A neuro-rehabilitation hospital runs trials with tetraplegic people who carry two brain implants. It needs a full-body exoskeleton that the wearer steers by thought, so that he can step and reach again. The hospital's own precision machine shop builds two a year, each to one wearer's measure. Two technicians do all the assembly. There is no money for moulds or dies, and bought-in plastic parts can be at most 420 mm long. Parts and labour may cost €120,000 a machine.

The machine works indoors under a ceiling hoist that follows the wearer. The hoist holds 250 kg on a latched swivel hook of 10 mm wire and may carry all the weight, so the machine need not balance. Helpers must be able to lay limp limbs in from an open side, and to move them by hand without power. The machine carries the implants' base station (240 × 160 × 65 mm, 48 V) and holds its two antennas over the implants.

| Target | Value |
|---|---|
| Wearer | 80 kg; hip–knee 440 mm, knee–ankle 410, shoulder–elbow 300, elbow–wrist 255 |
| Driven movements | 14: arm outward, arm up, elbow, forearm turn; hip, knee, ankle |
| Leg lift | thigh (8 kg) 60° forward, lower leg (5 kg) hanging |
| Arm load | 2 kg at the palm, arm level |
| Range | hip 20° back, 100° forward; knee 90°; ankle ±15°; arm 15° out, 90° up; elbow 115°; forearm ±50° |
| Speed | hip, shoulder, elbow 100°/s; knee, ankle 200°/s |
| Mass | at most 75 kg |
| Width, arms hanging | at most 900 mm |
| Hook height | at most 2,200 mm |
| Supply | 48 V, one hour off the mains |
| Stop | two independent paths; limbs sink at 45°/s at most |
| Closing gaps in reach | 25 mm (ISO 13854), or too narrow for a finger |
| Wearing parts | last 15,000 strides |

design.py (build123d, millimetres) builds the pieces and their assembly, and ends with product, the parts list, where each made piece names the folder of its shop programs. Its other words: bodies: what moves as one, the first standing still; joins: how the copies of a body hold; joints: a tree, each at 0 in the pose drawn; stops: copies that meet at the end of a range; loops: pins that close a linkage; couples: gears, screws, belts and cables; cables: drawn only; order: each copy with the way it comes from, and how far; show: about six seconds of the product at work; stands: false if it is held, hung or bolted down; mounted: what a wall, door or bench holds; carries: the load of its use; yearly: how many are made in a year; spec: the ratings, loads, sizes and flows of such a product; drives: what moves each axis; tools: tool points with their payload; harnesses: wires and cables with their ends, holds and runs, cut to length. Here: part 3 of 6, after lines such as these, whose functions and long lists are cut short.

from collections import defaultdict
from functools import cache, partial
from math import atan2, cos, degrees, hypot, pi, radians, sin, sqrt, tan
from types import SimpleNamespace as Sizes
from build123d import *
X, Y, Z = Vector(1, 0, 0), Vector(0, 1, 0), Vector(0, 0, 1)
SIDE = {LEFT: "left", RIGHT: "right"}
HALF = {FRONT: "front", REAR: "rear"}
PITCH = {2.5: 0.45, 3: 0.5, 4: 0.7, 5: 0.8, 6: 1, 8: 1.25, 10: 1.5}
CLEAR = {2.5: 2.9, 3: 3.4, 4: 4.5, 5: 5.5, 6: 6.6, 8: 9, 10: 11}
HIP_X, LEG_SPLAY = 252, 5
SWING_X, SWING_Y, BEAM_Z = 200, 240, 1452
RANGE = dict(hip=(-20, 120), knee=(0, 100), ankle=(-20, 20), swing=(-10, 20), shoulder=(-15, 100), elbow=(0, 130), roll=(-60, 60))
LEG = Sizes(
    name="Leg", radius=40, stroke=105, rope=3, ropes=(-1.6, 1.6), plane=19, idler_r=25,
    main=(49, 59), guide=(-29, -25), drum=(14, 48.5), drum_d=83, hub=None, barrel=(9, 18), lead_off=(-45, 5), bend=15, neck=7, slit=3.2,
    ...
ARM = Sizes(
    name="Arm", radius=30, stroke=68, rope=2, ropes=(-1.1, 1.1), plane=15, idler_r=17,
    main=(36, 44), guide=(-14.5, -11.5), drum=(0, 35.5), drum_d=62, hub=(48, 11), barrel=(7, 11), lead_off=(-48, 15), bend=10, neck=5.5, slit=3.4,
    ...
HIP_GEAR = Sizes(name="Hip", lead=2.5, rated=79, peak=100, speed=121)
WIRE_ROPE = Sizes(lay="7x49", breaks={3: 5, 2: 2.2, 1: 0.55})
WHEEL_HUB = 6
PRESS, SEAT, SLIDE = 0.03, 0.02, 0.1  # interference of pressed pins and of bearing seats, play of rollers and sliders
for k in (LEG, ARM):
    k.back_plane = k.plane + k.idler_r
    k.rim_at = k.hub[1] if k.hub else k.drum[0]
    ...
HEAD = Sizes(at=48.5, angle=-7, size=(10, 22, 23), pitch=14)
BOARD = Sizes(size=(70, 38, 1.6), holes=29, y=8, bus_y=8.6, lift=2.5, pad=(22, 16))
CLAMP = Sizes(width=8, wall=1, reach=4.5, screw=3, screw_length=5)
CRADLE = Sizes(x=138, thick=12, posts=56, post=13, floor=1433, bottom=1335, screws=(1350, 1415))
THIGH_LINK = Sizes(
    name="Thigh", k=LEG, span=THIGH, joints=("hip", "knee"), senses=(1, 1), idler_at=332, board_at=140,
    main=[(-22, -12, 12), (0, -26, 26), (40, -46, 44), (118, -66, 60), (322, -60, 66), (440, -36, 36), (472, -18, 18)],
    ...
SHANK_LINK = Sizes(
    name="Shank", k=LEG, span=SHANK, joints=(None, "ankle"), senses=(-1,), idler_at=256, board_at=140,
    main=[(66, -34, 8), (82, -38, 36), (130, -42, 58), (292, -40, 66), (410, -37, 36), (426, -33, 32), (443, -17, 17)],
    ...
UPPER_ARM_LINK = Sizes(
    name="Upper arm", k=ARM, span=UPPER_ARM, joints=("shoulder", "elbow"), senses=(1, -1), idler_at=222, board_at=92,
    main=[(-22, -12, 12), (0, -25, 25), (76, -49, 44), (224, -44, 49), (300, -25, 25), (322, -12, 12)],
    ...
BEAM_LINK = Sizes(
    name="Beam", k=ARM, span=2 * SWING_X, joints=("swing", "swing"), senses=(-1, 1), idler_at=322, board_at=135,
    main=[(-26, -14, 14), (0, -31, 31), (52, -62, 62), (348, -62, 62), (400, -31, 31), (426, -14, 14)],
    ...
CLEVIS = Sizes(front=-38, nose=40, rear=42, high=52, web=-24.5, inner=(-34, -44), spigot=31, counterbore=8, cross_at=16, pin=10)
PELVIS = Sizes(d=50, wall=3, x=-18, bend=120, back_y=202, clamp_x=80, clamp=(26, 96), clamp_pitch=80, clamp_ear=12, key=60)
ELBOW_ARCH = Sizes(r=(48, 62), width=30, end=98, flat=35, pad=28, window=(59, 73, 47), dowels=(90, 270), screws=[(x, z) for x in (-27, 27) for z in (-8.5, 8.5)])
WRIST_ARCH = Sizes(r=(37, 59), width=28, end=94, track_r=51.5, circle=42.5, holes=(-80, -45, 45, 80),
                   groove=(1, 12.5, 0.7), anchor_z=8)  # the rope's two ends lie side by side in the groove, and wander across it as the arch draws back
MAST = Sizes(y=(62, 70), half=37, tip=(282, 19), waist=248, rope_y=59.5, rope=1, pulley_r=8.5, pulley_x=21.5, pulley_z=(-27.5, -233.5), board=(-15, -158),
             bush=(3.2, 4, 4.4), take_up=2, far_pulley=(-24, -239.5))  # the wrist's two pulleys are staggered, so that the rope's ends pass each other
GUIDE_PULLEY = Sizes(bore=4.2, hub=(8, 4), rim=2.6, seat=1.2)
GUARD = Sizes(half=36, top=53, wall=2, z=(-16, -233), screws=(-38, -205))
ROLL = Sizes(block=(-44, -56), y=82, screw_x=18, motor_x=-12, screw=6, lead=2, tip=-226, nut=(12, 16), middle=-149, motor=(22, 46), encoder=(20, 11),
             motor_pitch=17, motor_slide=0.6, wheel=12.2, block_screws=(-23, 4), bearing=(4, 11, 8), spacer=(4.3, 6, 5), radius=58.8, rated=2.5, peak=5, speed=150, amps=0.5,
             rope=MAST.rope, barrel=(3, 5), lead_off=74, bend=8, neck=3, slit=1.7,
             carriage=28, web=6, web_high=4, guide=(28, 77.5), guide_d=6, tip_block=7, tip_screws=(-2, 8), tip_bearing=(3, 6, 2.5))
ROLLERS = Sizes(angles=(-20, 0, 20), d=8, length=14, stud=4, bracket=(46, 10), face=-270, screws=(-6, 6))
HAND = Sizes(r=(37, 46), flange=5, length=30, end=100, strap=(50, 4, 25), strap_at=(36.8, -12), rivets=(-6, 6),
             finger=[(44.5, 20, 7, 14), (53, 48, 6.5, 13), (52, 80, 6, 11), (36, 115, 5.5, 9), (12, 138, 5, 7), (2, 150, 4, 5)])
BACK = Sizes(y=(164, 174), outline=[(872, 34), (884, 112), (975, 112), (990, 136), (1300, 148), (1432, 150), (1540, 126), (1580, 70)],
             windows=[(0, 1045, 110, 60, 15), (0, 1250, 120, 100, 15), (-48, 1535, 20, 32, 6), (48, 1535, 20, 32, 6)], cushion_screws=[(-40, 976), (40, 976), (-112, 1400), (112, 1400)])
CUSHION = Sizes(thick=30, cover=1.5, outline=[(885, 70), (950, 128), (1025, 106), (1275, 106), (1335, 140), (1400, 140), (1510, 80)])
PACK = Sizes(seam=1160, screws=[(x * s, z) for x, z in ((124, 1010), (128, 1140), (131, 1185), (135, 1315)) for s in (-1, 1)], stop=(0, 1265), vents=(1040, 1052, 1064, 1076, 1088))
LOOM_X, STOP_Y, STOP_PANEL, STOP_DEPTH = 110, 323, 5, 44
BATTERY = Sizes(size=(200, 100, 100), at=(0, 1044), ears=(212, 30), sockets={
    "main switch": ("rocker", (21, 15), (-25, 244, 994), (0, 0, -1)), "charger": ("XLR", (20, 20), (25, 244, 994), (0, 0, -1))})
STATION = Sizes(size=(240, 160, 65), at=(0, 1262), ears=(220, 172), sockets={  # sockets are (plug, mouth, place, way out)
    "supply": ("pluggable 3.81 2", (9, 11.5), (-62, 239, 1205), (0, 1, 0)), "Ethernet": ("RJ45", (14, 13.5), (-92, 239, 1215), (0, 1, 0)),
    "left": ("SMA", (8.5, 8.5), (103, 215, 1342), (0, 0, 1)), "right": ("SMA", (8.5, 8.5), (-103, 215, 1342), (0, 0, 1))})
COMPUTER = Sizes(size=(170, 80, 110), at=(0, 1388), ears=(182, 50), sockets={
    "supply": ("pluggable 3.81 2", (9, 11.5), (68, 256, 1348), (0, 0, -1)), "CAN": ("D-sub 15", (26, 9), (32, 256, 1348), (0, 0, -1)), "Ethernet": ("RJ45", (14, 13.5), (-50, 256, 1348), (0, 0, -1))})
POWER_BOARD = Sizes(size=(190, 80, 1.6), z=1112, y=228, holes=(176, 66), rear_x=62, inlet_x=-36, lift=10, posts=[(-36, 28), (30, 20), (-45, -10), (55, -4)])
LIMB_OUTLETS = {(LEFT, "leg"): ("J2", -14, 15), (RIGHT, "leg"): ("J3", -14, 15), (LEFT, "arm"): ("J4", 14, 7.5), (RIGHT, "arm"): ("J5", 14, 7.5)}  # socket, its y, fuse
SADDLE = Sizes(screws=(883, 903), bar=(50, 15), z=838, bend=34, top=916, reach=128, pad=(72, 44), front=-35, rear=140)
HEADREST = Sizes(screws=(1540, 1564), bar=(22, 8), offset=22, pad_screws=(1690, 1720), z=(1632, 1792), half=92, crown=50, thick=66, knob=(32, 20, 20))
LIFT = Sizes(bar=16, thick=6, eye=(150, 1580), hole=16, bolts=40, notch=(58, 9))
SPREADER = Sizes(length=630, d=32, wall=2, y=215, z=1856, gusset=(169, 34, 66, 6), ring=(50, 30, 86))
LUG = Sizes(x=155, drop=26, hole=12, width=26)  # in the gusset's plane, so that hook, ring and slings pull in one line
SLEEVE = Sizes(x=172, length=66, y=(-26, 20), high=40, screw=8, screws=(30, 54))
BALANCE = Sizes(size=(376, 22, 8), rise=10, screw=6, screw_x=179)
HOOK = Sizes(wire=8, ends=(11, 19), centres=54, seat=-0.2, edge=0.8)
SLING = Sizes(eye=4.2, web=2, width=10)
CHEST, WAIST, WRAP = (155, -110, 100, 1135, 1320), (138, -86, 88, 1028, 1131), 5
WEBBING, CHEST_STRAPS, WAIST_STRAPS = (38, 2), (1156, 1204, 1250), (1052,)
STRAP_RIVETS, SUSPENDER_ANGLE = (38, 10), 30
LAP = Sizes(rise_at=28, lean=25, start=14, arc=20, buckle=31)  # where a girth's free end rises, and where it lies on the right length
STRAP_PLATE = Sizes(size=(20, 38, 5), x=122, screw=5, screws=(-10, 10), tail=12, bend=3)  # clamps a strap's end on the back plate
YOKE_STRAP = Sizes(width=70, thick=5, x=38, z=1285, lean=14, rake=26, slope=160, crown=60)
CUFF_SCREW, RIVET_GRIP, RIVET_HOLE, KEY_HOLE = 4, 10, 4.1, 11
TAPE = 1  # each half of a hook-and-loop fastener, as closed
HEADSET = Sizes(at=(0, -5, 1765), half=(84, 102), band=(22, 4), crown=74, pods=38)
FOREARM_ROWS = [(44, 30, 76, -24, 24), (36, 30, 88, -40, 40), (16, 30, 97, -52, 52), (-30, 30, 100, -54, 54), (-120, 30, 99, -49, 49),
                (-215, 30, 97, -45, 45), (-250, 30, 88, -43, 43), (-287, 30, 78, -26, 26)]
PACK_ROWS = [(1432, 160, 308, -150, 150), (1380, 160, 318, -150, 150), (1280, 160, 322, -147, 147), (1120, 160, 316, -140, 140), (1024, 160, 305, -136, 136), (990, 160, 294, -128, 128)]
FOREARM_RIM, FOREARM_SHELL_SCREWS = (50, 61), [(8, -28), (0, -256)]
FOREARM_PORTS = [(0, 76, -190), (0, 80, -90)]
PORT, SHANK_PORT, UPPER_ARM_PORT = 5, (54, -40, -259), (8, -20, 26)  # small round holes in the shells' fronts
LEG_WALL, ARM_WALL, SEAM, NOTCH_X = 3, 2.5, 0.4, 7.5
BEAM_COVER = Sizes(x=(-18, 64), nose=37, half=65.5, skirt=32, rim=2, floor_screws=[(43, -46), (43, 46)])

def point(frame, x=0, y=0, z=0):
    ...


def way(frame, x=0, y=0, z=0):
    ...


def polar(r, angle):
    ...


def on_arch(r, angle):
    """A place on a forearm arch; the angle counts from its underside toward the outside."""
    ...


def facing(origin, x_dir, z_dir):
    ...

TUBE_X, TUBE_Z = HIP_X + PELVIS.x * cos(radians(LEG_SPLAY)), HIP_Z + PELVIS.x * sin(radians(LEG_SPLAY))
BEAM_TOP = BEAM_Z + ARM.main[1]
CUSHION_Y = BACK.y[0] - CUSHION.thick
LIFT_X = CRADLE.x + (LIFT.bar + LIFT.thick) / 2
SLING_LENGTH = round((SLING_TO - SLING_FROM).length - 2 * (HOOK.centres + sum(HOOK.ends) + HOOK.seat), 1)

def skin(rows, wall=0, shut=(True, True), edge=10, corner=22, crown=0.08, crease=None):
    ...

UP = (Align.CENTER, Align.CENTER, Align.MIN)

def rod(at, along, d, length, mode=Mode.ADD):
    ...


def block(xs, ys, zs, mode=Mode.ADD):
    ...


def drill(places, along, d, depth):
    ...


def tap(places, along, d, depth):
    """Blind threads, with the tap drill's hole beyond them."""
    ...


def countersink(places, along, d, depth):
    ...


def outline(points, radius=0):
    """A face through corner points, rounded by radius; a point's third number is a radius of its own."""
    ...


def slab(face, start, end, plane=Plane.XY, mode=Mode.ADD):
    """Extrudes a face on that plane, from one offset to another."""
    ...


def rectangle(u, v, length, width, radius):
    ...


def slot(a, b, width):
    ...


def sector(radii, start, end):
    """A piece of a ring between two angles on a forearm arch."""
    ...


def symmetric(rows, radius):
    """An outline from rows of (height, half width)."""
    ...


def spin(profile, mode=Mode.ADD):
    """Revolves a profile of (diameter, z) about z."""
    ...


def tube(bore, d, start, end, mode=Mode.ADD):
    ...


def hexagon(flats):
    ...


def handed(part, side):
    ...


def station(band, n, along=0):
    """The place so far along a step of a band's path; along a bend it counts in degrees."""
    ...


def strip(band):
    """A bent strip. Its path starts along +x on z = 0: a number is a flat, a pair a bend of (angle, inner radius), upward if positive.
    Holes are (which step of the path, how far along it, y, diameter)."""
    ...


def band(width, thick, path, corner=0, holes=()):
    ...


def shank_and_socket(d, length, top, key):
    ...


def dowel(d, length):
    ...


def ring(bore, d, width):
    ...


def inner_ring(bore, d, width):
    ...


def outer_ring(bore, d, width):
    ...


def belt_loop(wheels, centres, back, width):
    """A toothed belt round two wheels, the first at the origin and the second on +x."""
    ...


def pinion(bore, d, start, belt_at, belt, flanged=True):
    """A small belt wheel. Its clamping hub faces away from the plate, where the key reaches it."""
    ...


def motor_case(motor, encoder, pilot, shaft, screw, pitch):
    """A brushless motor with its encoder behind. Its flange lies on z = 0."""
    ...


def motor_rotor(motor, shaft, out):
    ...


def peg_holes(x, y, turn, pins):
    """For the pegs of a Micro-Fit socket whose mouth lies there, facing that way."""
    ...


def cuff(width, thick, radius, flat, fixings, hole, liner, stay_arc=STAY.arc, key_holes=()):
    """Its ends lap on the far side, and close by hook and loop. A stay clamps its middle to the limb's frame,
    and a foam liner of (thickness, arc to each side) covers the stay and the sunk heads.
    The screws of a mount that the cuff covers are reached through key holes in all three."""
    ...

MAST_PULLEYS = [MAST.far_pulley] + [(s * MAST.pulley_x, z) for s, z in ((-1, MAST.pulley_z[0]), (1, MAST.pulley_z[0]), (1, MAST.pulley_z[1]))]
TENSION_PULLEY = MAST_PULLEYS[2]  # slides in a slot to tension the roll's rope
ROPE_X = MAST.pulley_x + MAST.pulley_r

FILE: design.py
ROLL_SCREWS = [(x, sum(ROLL.block) / 2) for x in ROLL.block_screws] + [(x, ROLL.tip - ROLL.tip_block / 2) for x in ROLL.tip_screws]

def make_mast():
    """The cantilever under the forearm. Its middle plane is y = 0."""
    m, thick = MAST, MAST.y[1] - MAST.y[0]
    reach = ROLL.radius * radians(RANGE["roll"][1]) + ROLL.carriage / 2
    through = lambda places, d: drill([(x, -thick / 2, z) for x, z in places], Y, d, thick)
    with BuildPart() as p:
        slab(symmetric([(-m.tip[0], m.tip[1]), (-m.waist, m.half), (ELBOW_ARCH.width / 2 + 1, m.half)], 5), -thick / 2, thick / 2, Plane.XZ)
        slab(slot((ROPE_X - 1, ROLL.middle - round(reach, 1)), (ROPE_X - 1, ROLL.middle + round(reach, 1)), 7.5), -thick, thick, Plane.XZ, Mode.SUBTRACT)
        slab(rectangle(-4, -92, 36, 44, 5.5), -thick, thick, Plane.XZ, Mode.SUBTRACT)
        through(ELBOW_ARCH.screws, CLEAR[5])
        through(ROLL_SCREWS + [(x, ROLLERS.face - ROLLERS.bracket[1] / 2) for x in ROLLERS.screws], CLEAR[4])
        x, z = TENSION_PULLEY
        slab(slot((x, z - m.take_up), (x, z + m.take_up), CLEAR[3]), -thick, thick, Plane.XZ, Mode.SUBTRACT)
        through([at for at in MAST_PULLEYS if at != TENSION_PULLEY] + [(0, z) for z in GUARD.screws] + [(m.board[0] + x, m.board[1]) for x in (-BOARD.holes / 2, BOARD.holes / 2)], 3)
        through(FOREARM_SHELL_SCREWS, 4)
    return p.part


def make_roll_block(side):
    """Carries the screw's bearings, the guide rod, and the roll motor in slots, by which the belt is tensioned. z = 0 is its face toward the elbow."""
    r, thick = ROLL, ROLL.block[0] - ROLL.block[1]
    sliding = lambda y, width: slot((r.motor_x - r.motor_slide, r.y + y), (r.motor_x + r.motor_slide, r.y + y), width)
    with BuildPart() as p:
        slab(outline([(-29, MAST.y[1]), (34, MAST.y[1]), (34, r.y + 12, 15), (-29, r.y + 12, 10)]), -thick, 0)
        drill([(r.screw_x, r.y, -thick)], Z, r.bearing[1] + SLIDE / 2, r.bearing[2])
        drill([(r.screw_x, r.y, 0)], -Z, r.bearing[1] - 2, thick)
        drill([(*r.guide, 0)], -Z, r.guide_d + PRESS, thick)
        slab(sliding(0, 10.2), -thick, 0, mode=Mode.SUBTRACT)
        for y in (-r.motor_pitch / 2, r.motor_pitch / 2):
            slab(sliding(y, CLEAR[2.5]), -thick, 0, mode=Mode.SUBTRACT)
            slab(sliding(y, 4.8), -thick, 4 - thick, mode=Mode.SUBTRACT)
        tap([(x, MAST.y[1], -thick / 2) for x in r.block_screws], Y, 4, 9.5)
    return handed(p.part, side)


def make_tip_block():
    """Carries the far ends of the roll screw and the guide rod. Its middle plane is z = 0."""
    r, half = ROLL, ROLL.tip_block / 2
    with BuildPart() as p:
        slab(outline([(-7, MAST.y[1]), (32.5, MAST.y[1]), (32.5, 80, 4), (20, 86.5, 5), (-7, 86.5, 4)]), -half, half)
        drill([(r.screw_x, r.y, half)], -Z, r.tip_bearing[1] + PRESS, 2 * half)
        drill([(*r.guide, half)], -Z, r.guide_d + PRESS, 2 * half)
        tap([(x, MAST.y[1], 0) for x in r.tip_screws], Y, 4, 9.5)
    return p.part


GUIDE_LENGTH = ROLL.block[0] - ROLL.tip + ROLL.tip_block
ROLL_THREAD = ROLL.block[1] - ROLL.tip - 0.5


def make_guide_rod():
    """Takes the moment of the rope's pull off the roll screw."""
    with BuildPart() as p:
        rod((0, 0, 0), Z, ROLL.guide_d, GUIDE_LENGTH)
    return p.part


def make_tip_bearing_inner():
    return inner_ring(*ROLL.tip_bearing)


def make_tip_bearing_outer():
    return outer_ring(*ROLL.tip_bearing)


def make_roll_motor():
    return motor_case(ROLL.motor, ROLL.encoder, (10, 1.5), 4, 2.5, ROLL.motor_pitch)


def make_roll_rotor():
    return motor_rotor(ROLL.motor, 4, 22 + WHEEL_HUB)


def make_roll_motor_wheel():
    return pinion(4, ROLL.wheel, 0.5, 2.5, 6)


def make_roll_screw_wheel():
    return pinion(ROLL.screw, ROLL.wheel, 0.5, 2.5, 6, flanged=False)


def make_roll_belt():
    return belt_loop((ROLL.wheel, ROLL.wheel), ROLL.screw_x - ROLL.motor_x, 0.7, 6)


def make_roll_bearing_inner():
    return inner_ring(*ROLL.bearing)


def make_roll_bearing_outer():
    return outer_ring(*ROLL.bearing)


def make_roll_screw():
    """Its shoulder lies on z = 0, its journal below."""
    with BuildPart() as p:
        rod((0, 0, 0), Z, ROLL.screw, ROLL_THREAD)
        rod((0, 0, ROLL_THREAD), Z, ROLL.tip_bearing[0], 4)
        rod((0, 0, 0), -Z, ROLL.bearing[0], ROLL.bearing[2] + 11)
    return p.part


def make_roll_nut():
    return ring(ROLL.screw, *ROLL.nut)


def make_carriage():
    """Slides on the guide rod and holds the roll nut; its finger reaches through the mast's slot and takes the rope along.
    The finger ends in a slit web, into which the rope is laid between two swaged sleeves."""
    x, top, half = ROPE_X - 1 - ROLL.screw_x, MAST.rope_y - 2.5 - ROLL.y, ROLL.carriage / 2
    rope, floor = ROPE_X - ROLL.screw_x, top + ROLL.web_high
    with BuildPart() as p:
        slab(outline([(x - 3.5, top), (x + 3.5, top), (x + 3.5, 0, 8), (5, 9, 6), (-9, 9, 7), (-9, -9, 7), (x - 3.5, -9, 3.2)]), -half, half)
        Hole((ROLL.nut[0] + SLIDE) / 2)
        drill([(ROLL.guide[0] - ROLL.screw_x, ROLL.guide[1] - ROLL.y, half)], -Z, ROLL.guide_d + SLIDE / 2, 2 * half)
        for s in (-1, 1):
            block((x - 3.5, x + 3.5), (top, floor), (s * ROLL.web / 2, s * half), Mode.SUBTRACT)
        block((rope - ROLL.slit / 2, rope + ROLL.slit / 2), (top, floor), (-half, half), Mode.SUBTRACT)
    return p.part


def make_roll_sleeve():
    return ring(MAST.rope, *ROLL.barrel)


def guide_pulley_profile():
    g, (hub, wide) = GUIDE_PULLEY, GUIDE_PULLEY.hub
    half = [(g.bore, wide / 2), (hub, wide / 2), (hub, g.rim / 2), (2 * MAST.pulley_r + MAST.rope, g.rim / 2)]
    return half + [(d, -z) for d, z in half[::-1]]


def make_guide_pulley():
    """The rope lies in a round seat. The rim is thinner than the hub, so that the wrist arch passes it."""
    seat = GUIDE_PULLEY.seat
    centre = MAST.pulley_r + (seat - MAST.rope) / 2
    with BuildPart() as p:
        spin(guide_pulley_profile())
        revolve(Plane.XZ * slot((centre, 0), (centre + seat, 0), seat), Axis.Z, mode=Mode.SUBTRACT)
    return p.part


def make_pulley_bush():
    return ring(*MAST.bush)


def make_roll_spacer():
    return ring(*ROLL.spacer)


def make_rope_guard():
    """Keeps the wearer's sleeve off the roll's rope, pulleys and carriage."""
    g, places = GUARD, [(0, GUARD.top, z) for z in GUARD.screws]
    with BuildPart() as p:
        slab(outline([(-g.half, MAST.y[0]), (-g.half, g.top, 3), (g.half, g.top, 3), (g.half, MAST.y[0])]), g.z[1], g.z[0])
        block((g.wall - g.half, g.half - g.wall), (g.top + g.wall, MAST.y[0]), g.z, Mode.SUBTRACT)
        for at in places:
            rod(at, Y, 10, MAST.y[0] - g.top)
        countersink(places, Y, 3, MAST.y[0] - g.top)
    return p.part


def make_roller_bracket():
    wide, thick = ROLLERS.bracket
    with BuildPart() as p:
        slab(outline([(-wide / 2, MAST.y[0]), (wide / 2, MAST.y[0]), (wide / 2, 43, 2), (-wide / 2, 43, 2)]), -thick, 0)
        drill([(0, 0, 0)], -Z, 2 * HAND.r[1] + 2, thick)
        drill([(*on_arch(WRIST_ARCH.track_r, a), 0) for a in ROLLERS.angles], -Z, ROLLERS.stud, thick)
        tap([(x, MAST.y[0], -thick / 2) for x in ROLLERS.screws], -Y, 4, 9.5)
    return p.part


def make_track_roller():
    d = ROLLERS.d
    with BuildPart() as p:
        spin([(0, -8), (ROLLERS.stud, -8), (ROLLERS.stud, 0), (6.5, 0), (6.5, 0.5), (d, 0.5), (d, ROLLERS.length), (0, ROLLERS.length)])
    return p.part


def make_hand_support(side):
    """A half ring on the wrist arch, and a finger that curves over the back of the hand. z = 0 lies on the arch."""
    h = HAND
    places = [(*on_arch(WRIST_ARCH.circle, a), 0) for a in WRIST_ARCH.holes[:3]]
    with BuildPart() as p:
        for x, along, thick, wide in h.finger:
            with BuildSketch(Plane.XY.offset(-along)):
                with Locations((x, 0)):
                    Ellipse(thick, wide)
        loft()
        slab(sector(h.r, -h.end, h.end + 15), -h.length, 0)
        drill(places, -Z, CLEAR[4], h.flange)
        for d, y in ((RIVET_HOLE, 0), (8, h.strap_at[0] - h.strap[1] + RIVET_GRIP)):
            drill([(0, y, h.strap_at[1] + z) for z in h.rivets], Y, d, h.r[1] + 1)
        for x, y, _ in places:
            slab(slot((x, y), (1.3 * x, 1.3 * y), 7.6), -h.length - 1, -h.flange, mode=Mode.SUBTRACT)
    return handed(p.part, side)


WRIST_STRAP = cuff(*HAND.strap, 9, HAND.rivets, RIVET_HOLE, (3, 30))


def make_wrist_strap():
    return strip(WRIST_STRAP)


@cache
def forearm_shell():
    turned = Rot(0, 0, 90)
    places = [(x, MAST.y[1], z) for x, z in FOREARM_SHELL_SCREWS]
    with BuildPart() as room:
        add(turned * skin(FOREARM_ROWS, ARM_WALL, edge=4, corner=20))
        for at in places:
            rod(at, Y, 13, 40, Mode.SUBTRACT)
    with BuildPart() as p:
        add(turned * skin(FOREARM_ROWS, edge=4, corner=20))
        add(room.part, mode=Mode.SUBTRACT)
        slab(outline([(0, 60), (FOREARM_RIM[0], 60), (FOREARM_RIM[0], -30), (FOREARM_RIM[1], -225), (FOREARM_RIM[1], -300), (0, -300)]), -80, 80, Plane.YZ, Mode.SUBTRACT)
        drill(places, Y, CLEAR[4], 40)
        drill([(x, y + 3, z) for x, y, z in places], Y, 8.5, 40)
        drill(FOREARM_PORTS, X, PORT, 60)
    return p.part


def make_forearm_shell(side):
    return handed(forearm_shell(), side)


# ---------------------------------------------------------------- back, pelvis and backpack

PELVIS_SIDE, PELVIS_BACK = PELVIS.back_y - CLEVIS.rear - PELVIS.bend, 2 * (TUBE_X - PELVIS.bend)
CLAMP_SCREWS = [(s * PELVIS.clamp_x, TUBE_Z + z) for s in SIDE for z in (-PELVIS.clamp_pitch / 2, PELVIS.clamp_pitch / 2)]
SHELF_SCREWS = [(x, POWER_BOARD.z + 18) for x in (-70, 70)]


def make_pelvis_tube():
    """Runs from hip to hip behind the back plate."""
    t = PELVIS
    half = [(TUBE_X, CLEVIS.rear), (TUBE_X, t.back_y)]
    with BuildPart() as p:
        with BuildLine() as path:
            FilletPolyline(*half, *[(-x, y) for x, y in half[::-1]], radius=t.bend)
        with BuildSketch(Plane((TUBE_X, CLEVIS.rear, 0), z_dir=Y)):
            Circle(t.d / 2)
            Circle(t.d / 2 - t.wall, mode=Mode.SUBTRACT)
        sweep(path=path.wire())
        for s in SIDE:
            pin = Pos(s * TUBE_X, CLEVIS.rear + CLEVIS.cross_at, 0) * Rot(0, -s * LEG_SPLAY, 0)
            drill([point(pin, z=t.d)], way(pin, z=-1), CLEVIS.pin, 2 * t.d)
            drill([(s * t.clamp_x, t.back_y - t.d, 0)], Y, CLEVIS.pin, 2 * t.d)
    return p.part


def make_clamp_pin():
    """Keys the tube in its clamp against the hips' torque."""
    return dowel(CLEVIS.pin, PELVIS.key)


def make_pelvis_saddle():
    """The half of a split clamp that stands on the back plate. The tube's axis is z, and the split gapes by 1 mm."""
    (wide, long), foot = PELVIS.clamp, BACK.y[1] - PELVIS.back_y
    with BuildPart() as p:
        block((-long / 2, long / 2), (foot, -0.5), (-wide / 2, wide / 2))
        Hole(PELVIS.d / 2)
        drill([(s * PELVIS.clamp_pitch / 2, foot, 0) for s in (-1, 1)], Y, 8, -foot)
        drill([(0, 0, 0)], -Y, CLEVIS.pin, PELVIS.d)
    return p.part


def make_pelvis_cap():
    (wide, long), ear = PELVIS.clamp, PELVIS.clamp_ear
    with BuildPart() as p:
        with BuildSketch() as face:
            Circle(PELVIS.d / 2 + 7)
            add(outline([(-long / 2, -ear), (long / 2, -ear), (long / 2, ear, 2), (-long / 2, ear, 2)]))
            add(rectangle(0, 0.5 - long / 2, 2 * long, long, 0), mode=Mode.SUBTRACT)
            fillet([v for v in face.vertices() if abs(v.Y - ear) < 0.01 and abs(v.X) < PELVIS.clamp_pitch / 2], 5.5)
            Circle(PELVIS.d / 2, mode=Mode.SUBTRACT)
        extrude(amount=wide / 2, both=True)
        drill([(s * PELVIS.clamp_pitch / 2, 0, 0) for s in (-1, 1)], Y, CLEAR[8], ear)
        drill([(0, 0, 0)], Y, CLEVIS.pin, PELVIS.d)
    return p.part


def ear_places(unit):
    return [(unit.at[0] + x * unit.ears[0] / 2, unit.at[1] + z * unit.ears[1] / 2) for x in (-1, 1) for z in (-1, 1)]


def make_back_plate():
    """x and z as in the product; y = 0 is its face toward the wearer."""
    thick = BACK.y[1] - BACK.y[0]
    through = lambda places, d: drill([(x, 0, z) for x, z in places], Y, d, thick)
    with BuildPart() as p:
        slab(symmetric(BACK.outline, 8), -thick, 0, Plane.XZ)
        for window in BACK.windows:
            slab(rectangle(*window), -thick, 0, Plane.XZ, Mode.SUBTRACT)
        countersink([(x, 0, z) for x, z in CLAMP_SCREWS], Y, 8, thick)
        through([(0, z) for z in SADDLE.screws], 8)
        through([(0, z) for z in HEADREST.screws], 6)
        through(PACK.screws + SHELF_SCREWS + [at for unit in (BATTERY, STATION, COMPUTER) for at in ear_places(unit)], 4)
        through(BACK.cushion_screws, CLEAR[6])
        through([(s * x, z) for s in SIDE for seat in STRAP_SEATS for y in STRAP_PLATE.screws for x, _, z in [point(seat, 0, y)]], STRAP_PLATE.screw)
        countersink([(s * CRADLE.x, 0, z) for s in SIDE for z in CRADLE.screws], Y, 6, thick)
    return p.part


def make_cradle():
    """Holds the shoulder beam off the back plate. y and z as in the product."""
    c, top = CRADLE, BEAM_Z + ARM.main[0]
    (a, b), (d, e) = [(SWING_Y + s * c.posts - c.post / 2, SWING_Y + s * c.posts + c.post / 2) for s in (-1, 1)]
    with BuildPart() as p:
        slab(outline([(BACK.y[1], c.bottom), (BACK.y[1] + 22, c.bottom, 6), (e - 36, c.floor - 24, 10), (e - 32, c.floor - 1, 5.5), (e, c.floor), (e, top), (d, top), (d, c.floor + 6, 5.5),
                      (b, c.floor + 6, 5.5), (b, top), (a, top), (a, c.floor, 8), (BACK.y[1], c.floor - 6)]), -c.thick / 2, c.thick / 2, Plane.YZ)
        tap([(0, BACK.y[1], z) for z in c.screws], Y, 6, 16)
        tap([(0, SWING_Y + y, top) for y in (-c.posts, c.posts)], -Z, 6, 19)
    return p.part


def make_lifting_bar():
    """Lies across the shoulder beam; the looms pass under its notch."""
    half, long, (wide, high) = LIFT.bar / 2, CRADLE.posts + 6, LIFT.notch
    with BuildPart() as p:
        block((-half, half), (-long, long), (0, LIFT.bar))
        slab(rectangle(0, 0, wide, 2 * high, 5.5), -half, half, Plane.YZ, Mode.SUBTRACT)
        drill([(0, y, LIFT.bar) for y in (-CRADLE.posts, CRADLE.posts)], -Z, CLEAR[6], LIFT.bar)
        for s in (-1, 1):
            block((-half, half), (s * (CRADLE.posts - 7), s * long), (LIFT.bar - 6, LIFT.bar), Mode.SUBTRACT)
        drill([(half, y, half) for y in (-LIFT.bolts, LIFT.bolts)], -X, 8, LIFT.bar)
    return p.part


def make_lifting_arm():
    """Reaches up and forward to the sling's carabiner, behind the wearer's back. The origin lies on the middle of the beam's top."""
    eye = (LIFT.eye[0] - SWING_Y, LIFT.eye[1] - BEAM_TOP)
    half, (wide, high) = BEAM_COVER.half, LIFT.notch
    with BuildPart() as p:
        with BuildSketch(Plane.YZ):
            add(outline([(-half, 0), (half, 0), (half, 21, 3), (-8, 30, 30), (eye[0] + 12, eye[1] + 12), (eye[0] - 12, eye[1] - 12), (-52, 21, 4), (-half, 21, 2)]))
            with Locations(eye):
                Circle(17)
                Circle(LIFT.hole / 2, mode=Mode.SUBTRACT)
            RectangleRounded(wide, 2 * high, 5.5, mode=Mode.SUBTRACT)
            with Locations((-LIFT.bolts, LIFT.bar / 2), (LIFT.bolts, LIFT.bar / 2)):
                Circle(CLEAR[8] / 2, mode=Mode.SUBTRACT)
        extrude(amount=LIFT.thick / 2, both=True)
    return p.part


def cover_bosses(places):
    """Hollow bosses from a beam cover's top down to the main plate."""
    seat, top = ARM.main[1], BEAM_COVER.x[1]
    for at in places:
        rod((*at, seat), Z, 13, top - seat - 1)
    drill([(*at, seat) for at in places], Z, CLEAR[4], 4)
    drill([(*at, seat + 3) for at in places], Z, 8.5, top)


def make_beam_cover():
    (low, top), half, w = BEAM_COVER.x, BEAM_COVER.half, ARM_WALL
    reach = LIFT_X - LIFT.thick / 2 - SEAM
    with BuildPart() as p:
        slab(outline([(-half, low), (-half, top, 6), (half, top, 6), (half, low), (half - w, low), (half - w, top - w, 3.5), (w - half, top - w, 3.5), (w - half, low)]), -reach, reach, Plane.YZ)
        cover_bosses([(a - SWING_X, y) for a, y in BEAM_LINK.taps[4:]])
        slab(slot((0, -50), (0, -70), 12), top - 8, top, mode=Mode.SUBTRACT)  # the antenna leads leave here
    return p.part


CAP_END = SWING_X - LIFT_X - LIFT.thick / 2 - SEAM


def cap_plan(inside, end):
    with BuildSketch(mode=Mode.PRIVATE) as plan:
        with BuildLine():
            nose = CenterArc((0, 0), BEAM_COVER.nose - inside, 118, 124)
            Polyline(nose @ 1, (end, inside / 2 - BEAM_COVER.half), (end, BEAM_COVER.half - inside / 2), nose @ 0)
        make_face()
    return plan.sketch


def make_beam_floor():
    """Shuts a beam cap from below, so that no finger reaches rope or belt."""
    c, w, seat = BEAM_COVER, ARM_WALL, ARM.main[0]
    low, step = c.x[0], c.skirt - 1.5
    with BuildPart() as p:
        slab(cap_plan(w + 0.6, CAP_END + w + 0.6), low, c.rim + w)
        block((-60, step), (-80, 80), (low, c.rim), Mode.SUBTRACT)
        block((step + w, 80), (-80, 80), (low + w, seat), Mode.SUBTRACT)
        drill([(0, 0, low)], Z, ARM.hub[0] + 2, seat)
        for at in c.floor_screws:
            rod((*at, low), Z, 13, seat - low)
        drill([(*at, low) for at in c.floor_screws], Z, CLEAR[4], seat - low)
        drill([(*at, low) for at in c.floor_screws], Z, 8.5, seat - low - 3)
    return p.part


def make_beam_cap():
    """Covers a swing drum. The origin lies on the swing axis, and x points toward the middle of the back."""
    c, w = BEAM_COVER, ARM_WALL
    with BuildPart() as p:
        for g, mode in ((0, Mode.ADD), (w, Mode.SUBTRACT)):
            with BuildPart(mode=mode) as body:
                slab(cap_plan(g, CAP_END + g), c.x[0] - g, c.x[1] - g)
                fillet([e for e in body.edges().group_by(Axis.Z)[-1] if e.center().X < CAP_END - 1], 6 - g)
        block((-60, c.skirt), (-80, 80), (c.x[0], c.rim), Mode.SUBTRACT)
        cover_bosses(BEAM_LINK.taps[:2])
    return p.part


@cache
def pack_skin():
    turned, face = Rot(0, 0, 90), BACK.y[1]
    with BuildPart() as room:
        add(turned * skin(PACK_ROWS, LEG_WALL, (False, True), edge=4, corner=30, crown=0.05))
        for x, z in PACK.screws:
            slab(slot((x, z), (1.2 * x, z), 12), -face - 4, -face + 1, Plane.XZ, Mode.SUBTRACT)
    with BuildPart() as p:
        add(turned * skin(PACK_ROWS, edge=4, corner=30, crown=0.05))
        add(room.part, mode=Mode.SUBTRACT)
        block((-200, 200), (100, face), (900, 1500), Mode.SUBTRACT)
        drill([(x, face, z) for x, z in PACK.screws], Y, CLEAR[4], 4)
        drill([(x, face + 4, z) for x, z in PACK.screws], Y, 9, 200)
        drill([(PACK.stop[0], 290, PACK.stop[1])], Y, 22.3, 60)
        for z in PACK.vents + tuple(z + 300 for z in PACK.vents):
            slab(slot((215, z), (250, z + 12), 5), -200, 200, Plane.YZ, Mode.SUBTRACT)
        for s in SIDE:
            slab(slot((s * LOOM_X, face - 5), (s * LOOM_X, face + 24), 12), 975, 995, mode=Mode.SUBTRACT)  # the leg looms leave here
    return p.part


def make_upper_pack_cover():
    with BuildPart() as p:
        add(pack_skin())
        block((-200, 200), (100, 400), (PACK.seam + SEAM / 2, 1500), Mode.INTERSECT)
        rod((PACK.stop[0], STOP_Y - STOP_PANEL, PACK.stop[1]), Y, 46, STOP_PANEL)  # flat seat for the stop button
        drill([(PACK.stop[0], 290, PACK.stop[1])], Y, 22.3, 60)
    return p.part


def make_lower_pack_cover():
    with BuildPart() as p:
        add(pack_skin())
        block((-200, 200), (100, 400), (900, PACK.seam - SEAM / 2), Mode.INTERSECT)
        for _, (wide, deep), (x, y, z), _ in BATTERY.sockets.values():
            slab(rectangle(x, y, wide + 10, deep + 10, 6), z - 10, z, mode=Mode.SUBTRACT)
    return p.part


def on_back(unit):
    return facing((unit.at[0], BACK.y[1], unit.at[1]), X, Y)


def cased_unit(unit):
    """A bought box with four ears. It lies on z = 0."""
    wide, high, deep = unit.size
    with BuildPart() as p:
        slab(rectangle(0, 0, wide, high, 5), 0, deep)
        chamfer(p.edges().group_by(Axis.Z)[-1], 2)
        for x, y in [(x - unit.at[0], z - unit.at[1]) for x, z in ear_places(unit)]:
            slab(slot((x, y), (0.8 * x, y) if abs(x) > wide / 2 else (x, 0.8 * y), 10), 0, 2)
            drill([(x, y, 0)], Z, CLEAR[4], 2)
        for _, mouth, at, out in unit.sockets.values():
            slab(rectangle(0, 0, *mouth, 1), -1, 0, Plane(on_back(unit).inverse() * facing(at, X, out)), Mode.SUBTRACT)
    return p.part


def make_battery():
    return cased_unit(BATTERY)


def make_base_station():
    return cased_unit(STATION)


def make_computer():
    with BuildPart() as p:
        add(cased_unit(COMPUTER))
        with Locations((0, 0, COMPUTER.size[2])):
            with GridLocations(10, 0, 15, 1):
                Box(6, COMPUTER.size[1], 24, mode=Mode.SUBTRACT)
    return p.part


def make_stop_button():
    """The panel's outer face lies on z = 0."""
    with BuildPart() as p:
        spin([(0, 30), (24, 29), (40, 24), (40, 18), (20, 14), (20, 8), (30, 8), (30, 0), (22, 0), (22, -14), (20, -14), (20, -STOP_DEPTH), (0, -STOP_DEPTH)])
    return p.part


def make_stop_nut():
    return ring(22, 29, 5)


SHELF_HOLES = [(x * POWER_BOARD.holes[0] / 2, POWER_BOARD.y + y * POWER_BOARD.holes[1] / 2) for x in (-1, 1) for y in (-1, 1)]
SHELF = band(POWER_BOARD.size[0], 2, [28, (90, 2), 92], 4, [(0, 8, x, CLEAR[4]) for x, _ in SHELF_SCREWS] + [(2, y - BACK.y[1] - 4, x, CLEAR[3]) for x, y in SHELF_HOLES])


def make_shelf():
    return strip(SHELF)


def make_standoff():
    with BuildPart() as p:
        slab(hexagon(5.5), 0, POWER_BOARD.lift)
        Hole(1.5)
    return p.part


def make_board_post():
    """Backs the power board where fuses and the battery's plug are pushed in."""
    with BuildPart() as p:
        Cone(7, 3, POWER_BOARD.lift, align=UP)
    return p.part


def make_power_board():
    with BuildPart() as p:
        slab(rectangle(0, 0, *POWER_BOARD.size[:2], 2), 0, POWER_BOARD.size[2])
        with GridLocations(*POWER_BOARD.holes, 2, 2):
            Hole(1.6)
        for (side, _), (_, y, _) in LIMB_OUTLETS.items():
            peg_holes(side * POWER_BOARD.size[0] / 2, y, 90 - 90 * side, 4)
        for side in SIDE:
            peg_holes(side * POWER_BOARD.rear_x, POWER_BOARD.size[1] / 2, 90, 2)
    return p.part


# ---------------------------------------------------------------- what holds the wearer

def cushion(under):
    with BuildPart(mode=Mode.PRIVATE) as p:
        slab(Face(symmetric(CUSHION.outline, 50).face().outer_wire().offset_2d(-under)) if under else symmetric(CUSHION.outline, 50), 0, CUSHION.thick - under, Plane.XZ)
        fillet(p.edges().group_by(Axis.Y)[0], 18 - under)
    return p.part


def make_back_cushion():
    with BuildPart() as p:
        add(cushion(CUSHION.cover))
        drill([(x, 0, z) for x, z in BACK.cushion_screws], -Y, 6, 14)
    return p.part


def make_cushion_cover():
    with BuildPart() as p:
        add(cushion(0))
        add(cushion(CUSHION.cover), mode=Mode.SUBTRACT)
    return p.part


def wing(wrap, riveted):
    """Half of a wrap, from the middle of the back round to the middle of the front."""
    half, front, r, low, high = wrap
    flat = half - r - WRAP - 1
    return band(high - low, WRAP, [flat, (90, r), CUSHION_Y - front - 2 * (r + WRAP), (90, r), flat], 12,
                [(4, flat + 1 - STRAP_RIVETS[0], z + s * STRAP_RIVETS[1] - (low + high) / 2, RIVET_HOLE) for z in riveted for s in (-1, 1)])


def girth(wrap):
    """Two lengths from the back plate round a wrap. The right one ends on its wing. The left one is riveted to its wing,
    and its free end is drawn over the right one, where it holds by hook and loop or in a buckle."""
    half, front, r, _, _ = wrap
    a, turn, flat, lean = STRAP_PLATE, half - STRAP_PLATE.x - STRAP_PLATE.tail, half - r - WRAP, radians(LAP.lean)
    side = [2 * a.tail, (90, turn), BACK.y[0] - WEBBING[1] - turn - front - r - WRAP, (90, r + WRAP)]
    rivets = [(4, flat - STRAP_RIVETS[0], s * STRAP_RIVETS[1], RIVET_HOLE) for s in (-1, 1)]
    lift, bends = WEBBING[1] + 2 * TAPE, 2 * a.bend + WEBBING[1]
    ramp = (lift - bends * (1 - cos(lean))) / sin(lean)
    free_end = [(-LAP.lean, a.bend), ramp, (LAP.lean, a.bend), flat + LAP.rise_at - bends * sin(lean) - ramp * cos(lean), (LAP.arc, r + WRAP + lift), 4]
    strap = band(*WEBBING, [*side, flat - LAP.start], 3, tail_holes(0))
    flap = band(*WEBBING, [*side, flat - LAP.rise_at, *free_end], 3, rivets + tail_holes(0))
    return strap, flap, [band(WEBBING[0], TAPE, [flat - LAP.start - 3, (LAP.arc, r + WRAP + lift - n * TAPE)]) for n in (2, 1)]


def tail_holes(n):
    return [(n, STRAP_PLATE.tail, y, CLEAR[STRAP_PLATE.screw]) for y in STRAP_PLATE.screws]


def over_shoulder(lift, back, turn, end):
    """A path up from the chest, over the shoulder until y = back, and down; lift is what lies between it and the wearer."""
    s, rake = YOKE_STRAP, radians(YOKE_STRAP.rake)
    top = back - turn - CHEST[1] + 2 * TAPE - 100 * (1 - cos(rake)) - s.slope * sin(rake) - s.crown * cos(rake)
    return [45, (-s.rake, 100 + lift), s.slope, (s.rake - 90, s.crown + lift), round(top, 2), (-90, turn), end]


CHEST_WING, WAIST_WING = wing(CHEST, CHEST_STRAPS), wing(WAIST, WAIST_STRAPS)
CHEST_STRAP, CHEST_FLAP, CHEST_TAPES = girth(CHEST)
WAIST_STRAP, WAIST_FLAP, WAIST_TAPES = girth(WAIST)
SHOULDER_TAPES = 2 * [band(50, TAPE, [26])]
CHEST_PLACKET, WAIST_PLACKET = (band(25, WEBBING[1], [long], 3) for long in (CHEST_STRAPS[-1] + 25 - CHEST[3], WAIST[4] - WAIST[3]))
SHOULDER_PAD = band(YOKE_STRAP.width, YOKE_STRAP.thick, over_shoulder(0, CUSHION_Y - YOKE_STRAP.thick, YOKE_STRAP.crown, 90), 16)
SHOULDER_STRAP = band(*WEBBING, over_shoulder(YOKE_STRAP.thick, BACK.y[0] - WEBBING[1], STRAP_PLATE.bend, 2 * STRAP_PLATE.tail), 3, tail_holes(6))
ON_CHEST = Pos(YOKE_STRAP.x, CHEST[1] - 2 * TAPE, YOKE_STRAP.z) * Rot(0, YOKE_STRAP.lean, 0) * facing((0, 0, 0), Z, -Y)

STRAP_SEATS = [*(facing((STRAP_PLATE.x, BACK.y[0] - WEBBING[1], z), X, -Y) for z in WAIST_STRAPS + CHEST_STRAPS),
               ON_CHEST * Pos(0, 0, YOKE_STRAP.thick) * station(SHOULDER_STRAP, 6, STRAP_PLATE.tail) * Rot(180, 0, 0)]
SUSPENDER = band(25, WEBBING[1], [CHEST[4] - CHEST[3] + 5, (-18, 100), 50], 3)
SADDLE_STALK = band(*SADDLE.bar, [SADDLE.top - SADDLE.z - SADDLE.bend, (-90, SADDLE.bend), SADDLE.reach], 5, [(0, SADDLE.top - z, 0, CLEAR[8]) for z in SADDLE.screws])
HEADREST_JOG = (HEADREST.offset - (20 + HEADREST.bar[1]) * (1 - cos(radians(30)))) / sin(radians(30))
HEADREST_TOP = HEADREST.screws[0] - 10 + 70 + (20 + HEADREST.bar[1]) * sin(radians(30)) + HEADREST_JOG * cos(radians(30))
HEADREST_STALK = band(*HEADREST.bar, [70, (30, 10), HEADREST_JOG, (-30, 10), 90], 5,
                      [(0, z - HEADREST.screws[0] + 10, 0, CLEAR[6]) for z in HEADREST.screws] + [(4, z - HEADREST_TOP, 0, CLEAR[6]) for z in HEADREST.pad_screws])


def make_chest_wing():
    return strip(CHEST_WING)


def make_waist_wing():
    return strip(WAIST_WING)


def make_chest_strap():
    return strip(CHEST_STRAP)


def make_waist_strap():
    return strip(WAIST_STRAP)


def make_chest_flap():
    return strip(CHEST_FLAP)


def make_waist_flap():
    return strip(WAIST_FLAP)


def make_chest_placket():
    return strip(CHEST_PLACKET)


def make_waist_placket():
    return strip(WAIST_PLACKET)


def make_shoulder_pad():
    return strip(SHOULDER_PAD)


def make_shoulder_strap():
    return strip(SHOULDER_STRAP)


def make_strap_plate(wide, screws):
    long, _, thick = STRAP_PLATE.size
    with BuildPart() as p:
        slab(rectangle(0, 0, long, wide, 4), 0, thick)
        drill([(0, y, 0) for y in screws], Z, CLEAR[STRAP_PLATE.screw], thick)
    return p.part


def make_suspender():
    return strip(SUSPENDER)


def make_saddle_stalk():
    return strip(SADDLE_STALK)


def make_headrest_stalk():
    return strip(HEADREST_STALK)


def make_buckle(floor):
    """The webbing runs through it along x, on z = 0; the cam's lever lies in its top."""
    with BuildPart() as p:
        slab(rectangle(0, 0, 40, WEBBING[0] + 8, 4), -floor, 11)
        chamfer(p.edges().group_by(Axis.Z)[-1], 2)
        Box(40, WEBBING[0] + 0.2, WEBBING[1], align=UP, mode=Mode.SUBTRACT)
        slab(rectangle(2, 0, 30, WEBBING[0] - 2, 3) - rectangle(1, 0, 26, WEBBING[0] - 4, 2), 8, 11, mode=Mode.SUBTRACT)
    return p.part


def make_saddle_pad():
    """y as in the product; z = 0 is the top of the stalk that it is pushed on."""
    (wide, high), s = SADDLE.pad, SADDLE
    with BuildPart() as p:
        slab(outline([(-wide / 2, s.rear, 20), (wide / 2, s.rear, 20), (wide / 2 - 8, s.front, 26), (8 - wide / 2, s.front, 26)]), -high / 2 - 4, high / 2 - 4)
        fillet(p.edges().group_by(Axis.Z)[0] + p.edges().group_by(Axis.Z)[-1], 17)
        block((-s.bar[0] / 2, s.bar[0] / 2), (BACK.y[1] - s.bend - s.reach, s.rear), (-s.bar[1], 0), Mode.SUBTRACT)
    return p.part


def make_headrest_pad():
    """z as in the product; y = 0 is its back."""
    (low, top), h = HEADREST.z, HEADREST
    with BuildPart() as p:
        slab(outline([(-h.half - 6, low - 6, 20), (0, low + 26, 90), (h.half + 6, low - 6, 20), (h.crown, top, 55), (-h.crown, top, 55)]), 0, h.thick, Plane.XZ)
        fillet(p.edges().group_by(Axis.Y)[0] + p.edges().group_by(Axis.Y)[-1], 16)
        with Locations((0, -h.thick - 76, (low + top) / 2 + 10)):
            Sphere(100, mode=Mode.SUBTRACT)
        drill([(0, 0, z) for z in h.pad_screws], -Y, 6, 14)
    return p.part


def make_headrest_knob():
    d, high, stud = HEADREST.knob
    with BuildPart() as p:
        spin([(0, high), (d - 4, high), (d, high - 2), (d, high / 2), (14, high / 2 - 2), (14, 0), (6, 0), (6, -stud), (0, -stud)])
        drill([(*polar(d / 2 + 2, a), 0) for a in range(0, 360, 60)], Z, 10, high)
    return p.part


def make_headset():
    """A brow band and a crown arch, which holds the two antennas over the implants."""
    (a, b), (wide, thick) = HEADSET.half, HEADSET.band
    with BuildPart() as p:
        with BuildSketch():
            Ellipse(a, b)
            Ellipse(a - thick, b - thick, mode=Mode.SUBTRACT)
        extrude(amount=wide / 2, both=True)
        slab(sector((a - thick - 1, a - 1), -88, 88), -wide / 2, wide / 2, Plane.XZ)
        for s in SIDE:
            pod = Rot(0, s * HEADSET.pods, 0)
            rod(point(pod, z=HEADSET.crown), way(pod, z=1), 58, 12)
            drill([point(pod, z=HEADSET.crown + 3)], way(pod, z=1), 52.4, 12)
    return p.part


def make_antenna():
    with BuildPart() as p:
        Cylinder(26, 15, align=UP)
        fillet(p.edges().group_by(Axis.Z)[-1], 2.5)
    return p.part


# ---------------------------------------------------------------- suspension

def make_spreader_tube():
    with BuildPart() as p:
        tube(SPREADER.d - 2 * SPREADER.wall, SPREADER.d, 3 - SPREADER.length / 2, SPREADER.length / 2 - 3)
    return p.part


def make_spreader_gusset():
    """Welded on top of the tube, whose axis is x; its ring takes the hoist's hook."""
    (base, crest, high, thick), (d, bore, ring_z), seat = SPREADER.gusset, SPREADER.ring, SPREADER.d / 2
    with BuildPart() as p:
        with BuildSketch(Plane.XZ):
            add(symmetric([(seat, base), (seat + 3, base), (high, crest)], 0))
            with Locations((0, ring_z)):
                Circle(d / 2)
                Circle(bore / 2, mode=Mode.SUBTRACT)
        extrude(amount=thick / 2, both=True)
    return p.part


def make_spreader_lug():
    """An eye for a carabiner, welded under the tube, whose axis is x."""
    seat = -SPREADER.d / 2
    with BuildPart() as p:
        with BuildSketch(Plane.XZ):
            add(slot((0, 0), (0, -LUG.drop), LUG.width))
            with Locations((0, -LUG.drop)):
                Circle(LUG.hole / 2, mode=Mode.SUBTRACT)
            add(rectangle(0, seat + LUG.width, 2 * LUG.width, 2 * LUG.width, 0), mode=Mode.SUBTRACT)
        extrude(amount=SPREADER.gusset[3] / 2, both=True)
    return p.part


def make_spreader_sleeve():
    """Set screws hold it on the tube, whose axis is x. The balance bar is screwed to its front, by the upper hole on either side."""
    s, front = SLEEVE, SLEEVE.y[0]
    with BuildPart() as p:
        slab(rectangle(sum(s.y) / 2, 0, s.y[1] - front, s.high, 4), 0, s.length, Plane.YZ)
        drill([(0, 0, 0)], X, SPREADER.d + 0.3, s.length)
        drill([(x, front, 0) for x in s.screws], Y, s.screw, -front)
        drill([(BALANCE.screw_x - s.x, front, n * BALANCE.rise) for n in (-1, 1)], Y, BALANCE.screw, -front)
    return p.part


def make_set_screw():
    with BuildPart() as p:
        shank_and_socket(SLEEVE.screw, SLEEVE.screw, 0, SLEEVE.screw / 2)
    return p.part


def make_tube_plug():
    bore = SPREADER.d - 2 * SPREADER.wall + 2 * PRESS
    with BuildPart() as p:
        spin([(0, 3), (SPREADER.d - 3, 3), (SPREADER.d, 1.5), (SPREADER.d, 0), (bore, 0), (bore, -12), (bore - 4, -12), (bore - 4, 0), (0, 0)])
    return p.part


def make_balance_bar():
    """Ties the two sleeves; none of the robot's weight passes through it."""
    long, high, thick = BALANCE.size
    with BuildPart() as p:
        slab(rectangle(0, 0, long, high, 5), -thick / 2, thick / 2, Plane.XZ)
        drill([(s * BALANCE.screw_x, -thick / 2, 0) for s in SIDE], Y, CLEAR[BALANCE.screw], thick)
    return p.part


def bent_wire(path, d):
    with BuildSketch(Plane(path @ 0, z_dir=path % 0), mode=Mode.PRIVATE) as section:
        Circle(d / 2)
    sweep(section.sketch, path=path)


def carabiner_curves():
    """Pear-shaped, in the plane y = 0; the wire's middle at the small end is the origin."""
    (small, large), c = HOOK.ends, HOOK.centres
    lean = degrees(atan2(large - small, sqrt(c ** 2 - (large - small) ** 2)))
    with BuildLine(Plane.XZ) as path:
        a = CenterArc((0, small), small, 180 + lean, 180 - 2 * lean)
        b = CenterArc((0, small + c), large, -lean, 180 + 2 * lean)
        Line(b @ 1, a @ 0)
    return path.wire()


def make_carabiner():
    path = carabiner_curves()
    with BuildPart() as p:
        bent_wire(path, HOOK.wire)
    return p.part


def make_carabiner_gate():
    path = carabiner_curves()
    span = path @ 1 - path @ 0
    with BuildPart() as p:
        rod(path @ 0, span, HOOK.wire, span.length)
        rod(path @ 0 + span * 0.3, span, HOOK.wire + 4, span.length * 0.4)
    return p.part


def make_sling():
    """Sewn webbing with an eye at each end; the upper one is turned a quarter."""
    s, r = SLING, SLING.eye + SLING.web
    with BuildPart() as p:
        slab(symmetric([(r - 3, s.width / 2), (r + 8, 10), (SLING_LENGTH - r - 8, 10), (SLING_LENGTH - r + 3, 4)], 0), -s.web / 2, s.web / 2, Plane.XZ)
        for at, along in (((-s.width / 2, 0, 0), X), ((0, -s.width / 2, SLING_LENGTH), Y)):
            rod(at, along, 2 * r, s.width)
            drill([Vector(at) - along], along, 2 * s.eye, s.width + 2)
    return p.part


def make_hoist_swivel():
    """The end of the ceiling hoist. The lowest middle of its hook is the origin."""
    with BuildLine(Plane.YZ) as path:
        bow = CenterArc((0, 14), 14, 190, 170)
        Line(bow @ 1, (14, 34))
    with BuildPart() as p:
        bent_wire(path.wire(), 10)
        spin([(0, 30), (40, 30), (44, 34), (44, 86), (40, 88), (0, 88)])
    return p.part


def make_hoist_latch():
    """Springs shut across the hook's mouth."""
    with BuildPart() as p:
        block((-4, 4), (-15, -13), (11.8, 30))
    return p.part


# ---------------------------------------------------------------- the list of pieces

PIECES = {}
HARD_ALU, ALU, SHEET_ALU, STAINLESS = "aluminium 7075-T6", "aluminium 6061-T6", "aluminium 5052-H32", "stainless steel 304"
WHITE, BLACK, BRIGHT, DARK = "#f1f1ee paint", "black paint", "aluminium", "#4a4741 anodised aluminium"
WEBBING_BLACK, VEST_GREY, PAD_BLUE = "#101013 fabric", "#2b2b36 fabric", "#17222e fabric"


def made(material, finish, *names):
    for name in names:
        PIECES[name] = {"folder": name.lower().replace(" ", "_"), "material": material, "finish": finish}


def bought(name, sold_as, finish="bright steel", material="steel", **words):
    PIECES[name] = {"bought": sold_as, "finish": finish, "material": material, **words}


def thread(male, d, start, end, pitch=None, at=(0, 0)):
    return {"male": male, "d": d, "pitch": pitch or PITCH[d], "from": [*at, start], "to": [*at, end]}


def bought_motor(case, rotor, sold_as, grams, screw, pitch):
    bought(case, sold_as, "black paint", grams=grams[0], threads=[thread(False, screw, 0, -2.2 * screw, at=(0, s * pitch / 2)) for s in (-1, 1)])
    bought(rotor, sold_as, grams=grams[1])


def bought_bearing(name, sold_as, grams, inner=0.3):
    for part, share in (("inner", inner), ("outer", 1 - inner)):
        bought(f"{name} {part}", sold_as, material="bearing steel", grams=round(grams * share, 1))


for k, motor, belt, grams in (
    (LEG, "48 V 200 W, 0.36 N m at 5100 rpm, with absolute encoder", "HTD 3M", dict(motor=(480, 130), screw=150, nut=115, bearings=96, coupling=38)),
    (ARM, "48 V 75 W, 0.11 N m at 7000 rpm, with battery-free multi-turn absolute encoder", "GT2", dict(motor=(190, 50), screw=40, nut=35, bearings=36, coupling=15)),
):
    made(HARD_ALU, BRIGHT, *(f"{k.name} {n}" for n in ("nut housing", "motor plate", "yoke", "fork", "return pulley", "drum")))
    made(HARD_ALU, BRIGHT, f"Mirrored {k.name.lower()} drum")
    made("alloy steel 42CrMo4", "blackened steel", *(f"{k.name} {n}" for n in ("joint pin", "anchor post", "rope plug", "bearing spacer")), f"Mirrored {k.name.lower()} anchor post")
    PIECES[f"{k.name} fork"]["threads"] = [{"male": False, "d": k.tie, "pitch": PITCH[k.tie], "from": [k.fork_reach, 0, 0], "to": [k.fork_reach - k.fork_end, 0, 0]}]
    bought_motor(f"{k.name} motor", f"{k.name} rotor", f"brushless servo motor {k.motor[0]} x {k.motor[1]}, {motor}", grams["motor"], k.motor_screw, k.motor_pitch)
    for gear in (k, HIP_GEAR) if k is LEG else (k,):
        unit = f"ball screw and rotating nut {k.screw} x {gear.lead}, bored {k.bore} and {k.sleeve} to order"
        bought(f"{gear.name} ball screw", unit, material="bearing steel", grams=grams["screw"],
               threads=[thread(True, k.screw, 0, -k.screw_length, gear.lead), thread(False, k.plug, -k.screw_length, k.plug + 2 - k.screw_length, k.plug_pitch)])
        bought(f"{gear.name} ball nut", unit, "grey steel", "bearing steel", grams=grams["nut"], threads=[thread(False, k.screw, 0, k.nut, gear.lead), thread(True, k.nose, k.lid_at - k.nut_at - 0.5, k.nut, 1)])
    made(STAINLESS, "stainless steel", f"{k.name} rope spacer")
    PIECES[f"{k.name} rope plug"]["threads"] = [thread(True, k.plug, 0, k.plug, k.plug_pitch)]
    bought(f"{k.name} stop pin", "hardened dowel pin ISO 8734 {} x {}".format(*k.stop_pin), material="bearing steel")
    bought(f"{k.name} nut wheel", f"timing pulley {belt}, {k.teeth[0]} teeth, no flanges, bored M{k.nose}x1 and recessed {k.recess} to order", BRIGHT, "aluminium", threads=[thread(False, k.nose, 0, k.nose_length, 1)])
    bought(f"{k.name} motor wheel", f"timing pulley {belt}, {k.teeth[1]} teeth, clamp hub, bore {k.shaft}", BRIGHT, "aluminium")
    bought(f"{k.name} belt", f"timing belt {belt}, {k.belt} wide, {219 if k is LEG else 140} long", "black rubber", "rubber", flexible=True)
    bought_bearing(f"{k.name} nut bearing", "angular contact ball bearing, matched pair {} x {} x {}".format(*k.nut_bearing), grams["bearings"])
    bought(f"{k.name} coupling", f"bellows coupling {k.coupling[0]} x {k.coupling[1]}, two clamp hubs, bores {k.journal} and {k.spigot}", "stainless steel", grams=grams["coupling"])
    bought(f"{k.name} roller", f"cam follower {k.roller[0]} x {k.roller[1]}, stud M{k.stud}", material="bearing steel", threads=[thread(True, k.stud, 0, -1.5 * k.stud)])
    bought(f"{k.name} needle bearing", f"full-complement drawn cup needle bearing HN{k.axle[0]:02d}{k.idler_w:02d}", material="bearing steel")
    bought(f"{k.name} axle", "hardened and ground bearing roller {} x {}".format(*k.axle), material="bearing steel")
    bought(f"{k.name} rope sleeve", f"swage sleeve {k.sleeve - SLIDE:g} x {5 * k.rope} for two {k.rope} mm {WIRE_ROPE.lay} wire ropes", "copper", "copper")
    bought(f"{k.name} rope barrel", f"swaged end stop {k.barrel[0]} x {k.barrel[1]} for two {k.rope} mm {WIRE_ROPE.lay} wire ropes", "stainless steel", "stainless steel")
    bought(f"{k.name} bearing shim", f"laminated shim ring {k.nut_bearing[1] - 5} x {k.nut_bearing[1]} x 1, as peeled")
    bought(f"{k.name} shim", f"shim ring DIN 988 {k.pin} x 0.5")
    bought(f"{k.name} lock nut", f"self-locking round nut M{k.pin}x1, {'slotted' if k is LEG else 'with holes in its face'}", threads=[thread(False, k.pin, 0, k.lock_nut[1], 1)])
    bought(f"{k.name} loom clamp", f"P-clip, {k.clip:.0f} mm, for M{CLAMP.screw}", "black plastic", "PA6")
    bought(f"{k.name} cable clip", f"self-adhesive cable clip, {k.clip:.0f} mm", "black plastic", "PA6")
    bought(f"{k.name} tie stud", f"stud bolt DIN 976 M{k.tie}x{k.tie_length}, class 10.9", "blackened steel", "alloy steel 42CrMo4", threads=[thread(True, k.tie, 0, -k.tie_length)])
    bought(f"{k.name} tie nut", f"all-metal lock nut ISO 7042 M{k.tie}, class 10", threads=[thread(False, k.tie, 0, k.tie_nut[1])])
    bought(f"{k.name} shim pack", f"slotted laminated shim {k.fork[1]} x {k.fork[1]} x {k.take_up} for M{k.tie}, as peeled", "stainless steel", "stainless steel")
    PIECES[f"{k.name} dowel"] = {"bought": "ISO2338 {}x{}".format(*k.dowel)}
bought_bearing("Leg joint bearing", "taper roller bearing 32004, 20 x 42 x 15", 98, 0.65)
bought_bearing("Arm joint bearing", "angular contact ball bearing 7902, 15 x 28 x 7", 16, 0.5)
for link in (THIGH_LINK, SHANK_LINK, UPPER_ARM_LINK, BEAM_LINK):
    made(HARD_ALU, BRIGHT, f"{link.name} main plate", f"{link.name} guide plate")
bought("Encoder ring", "magnetic encoder ring 86 x 83 x 9, absolute", "dark grey steel", grams=25)
bought("Read head", "magnetic encoder read head, SSI, 3.3 V", "black plastic", "aluminium", grams=12, threads=[thread(False, 3, 0, -8, at=(0, s * HEAD.pitch / 2)) for s in (-1, 1)])
made("FR4", "green", "Drive board", "Power board")
made("PA12", "black plastic", "Board carrier", "Thigh block", "Headset", "Thigh stay", "Shin stay", "Wrist stay")
made("PA12", "#3a3d42 plastic", "Shin guard")
made("foam", "black foam", "Thigh liner", "Shin liner", "Wrist liner")
bought("Leg tube clip", "self-adhesive cable clip on a saddle for 50 mm tube, 5 mm", "black plastic", "PA6")
bought("Pin liner", "flared insulating sleeve 8 x 9, cut to length", "white plastic", "PA6")
bought("Grommet", "strain relief grommet for 5 mm cable, 8 mm hole, 3 mm wall", "black rubber", "rubber")
bought("Heat pad", "self-adhesive thermal gap pad 22 x 16 x 3, as squeezed", "grey rubber", "silicone")

for side in ("Left", "Right"):
    made("PA12", WHITE, *(f"{side} {half} {n}" for half in HALF.values() for n in ("upper thigh shell", "lower thigh shell", "upper shank shell", "lower shank shell", "shoulder fairing")))
    made("PA12", WHITE, f"{side} upper arm shell", f"{side} forearm shell", f"{side} hand support")
    made(HARD_ALU, BRIGHT, f"{side} crank", f"{side} knee link", f"{side} ankle bracket", f"{side} roll block")
    made(HARD_ALU, WHITE, f"{side} shoulder eye")
made("ABS", WHITE, "Upper arm cover")
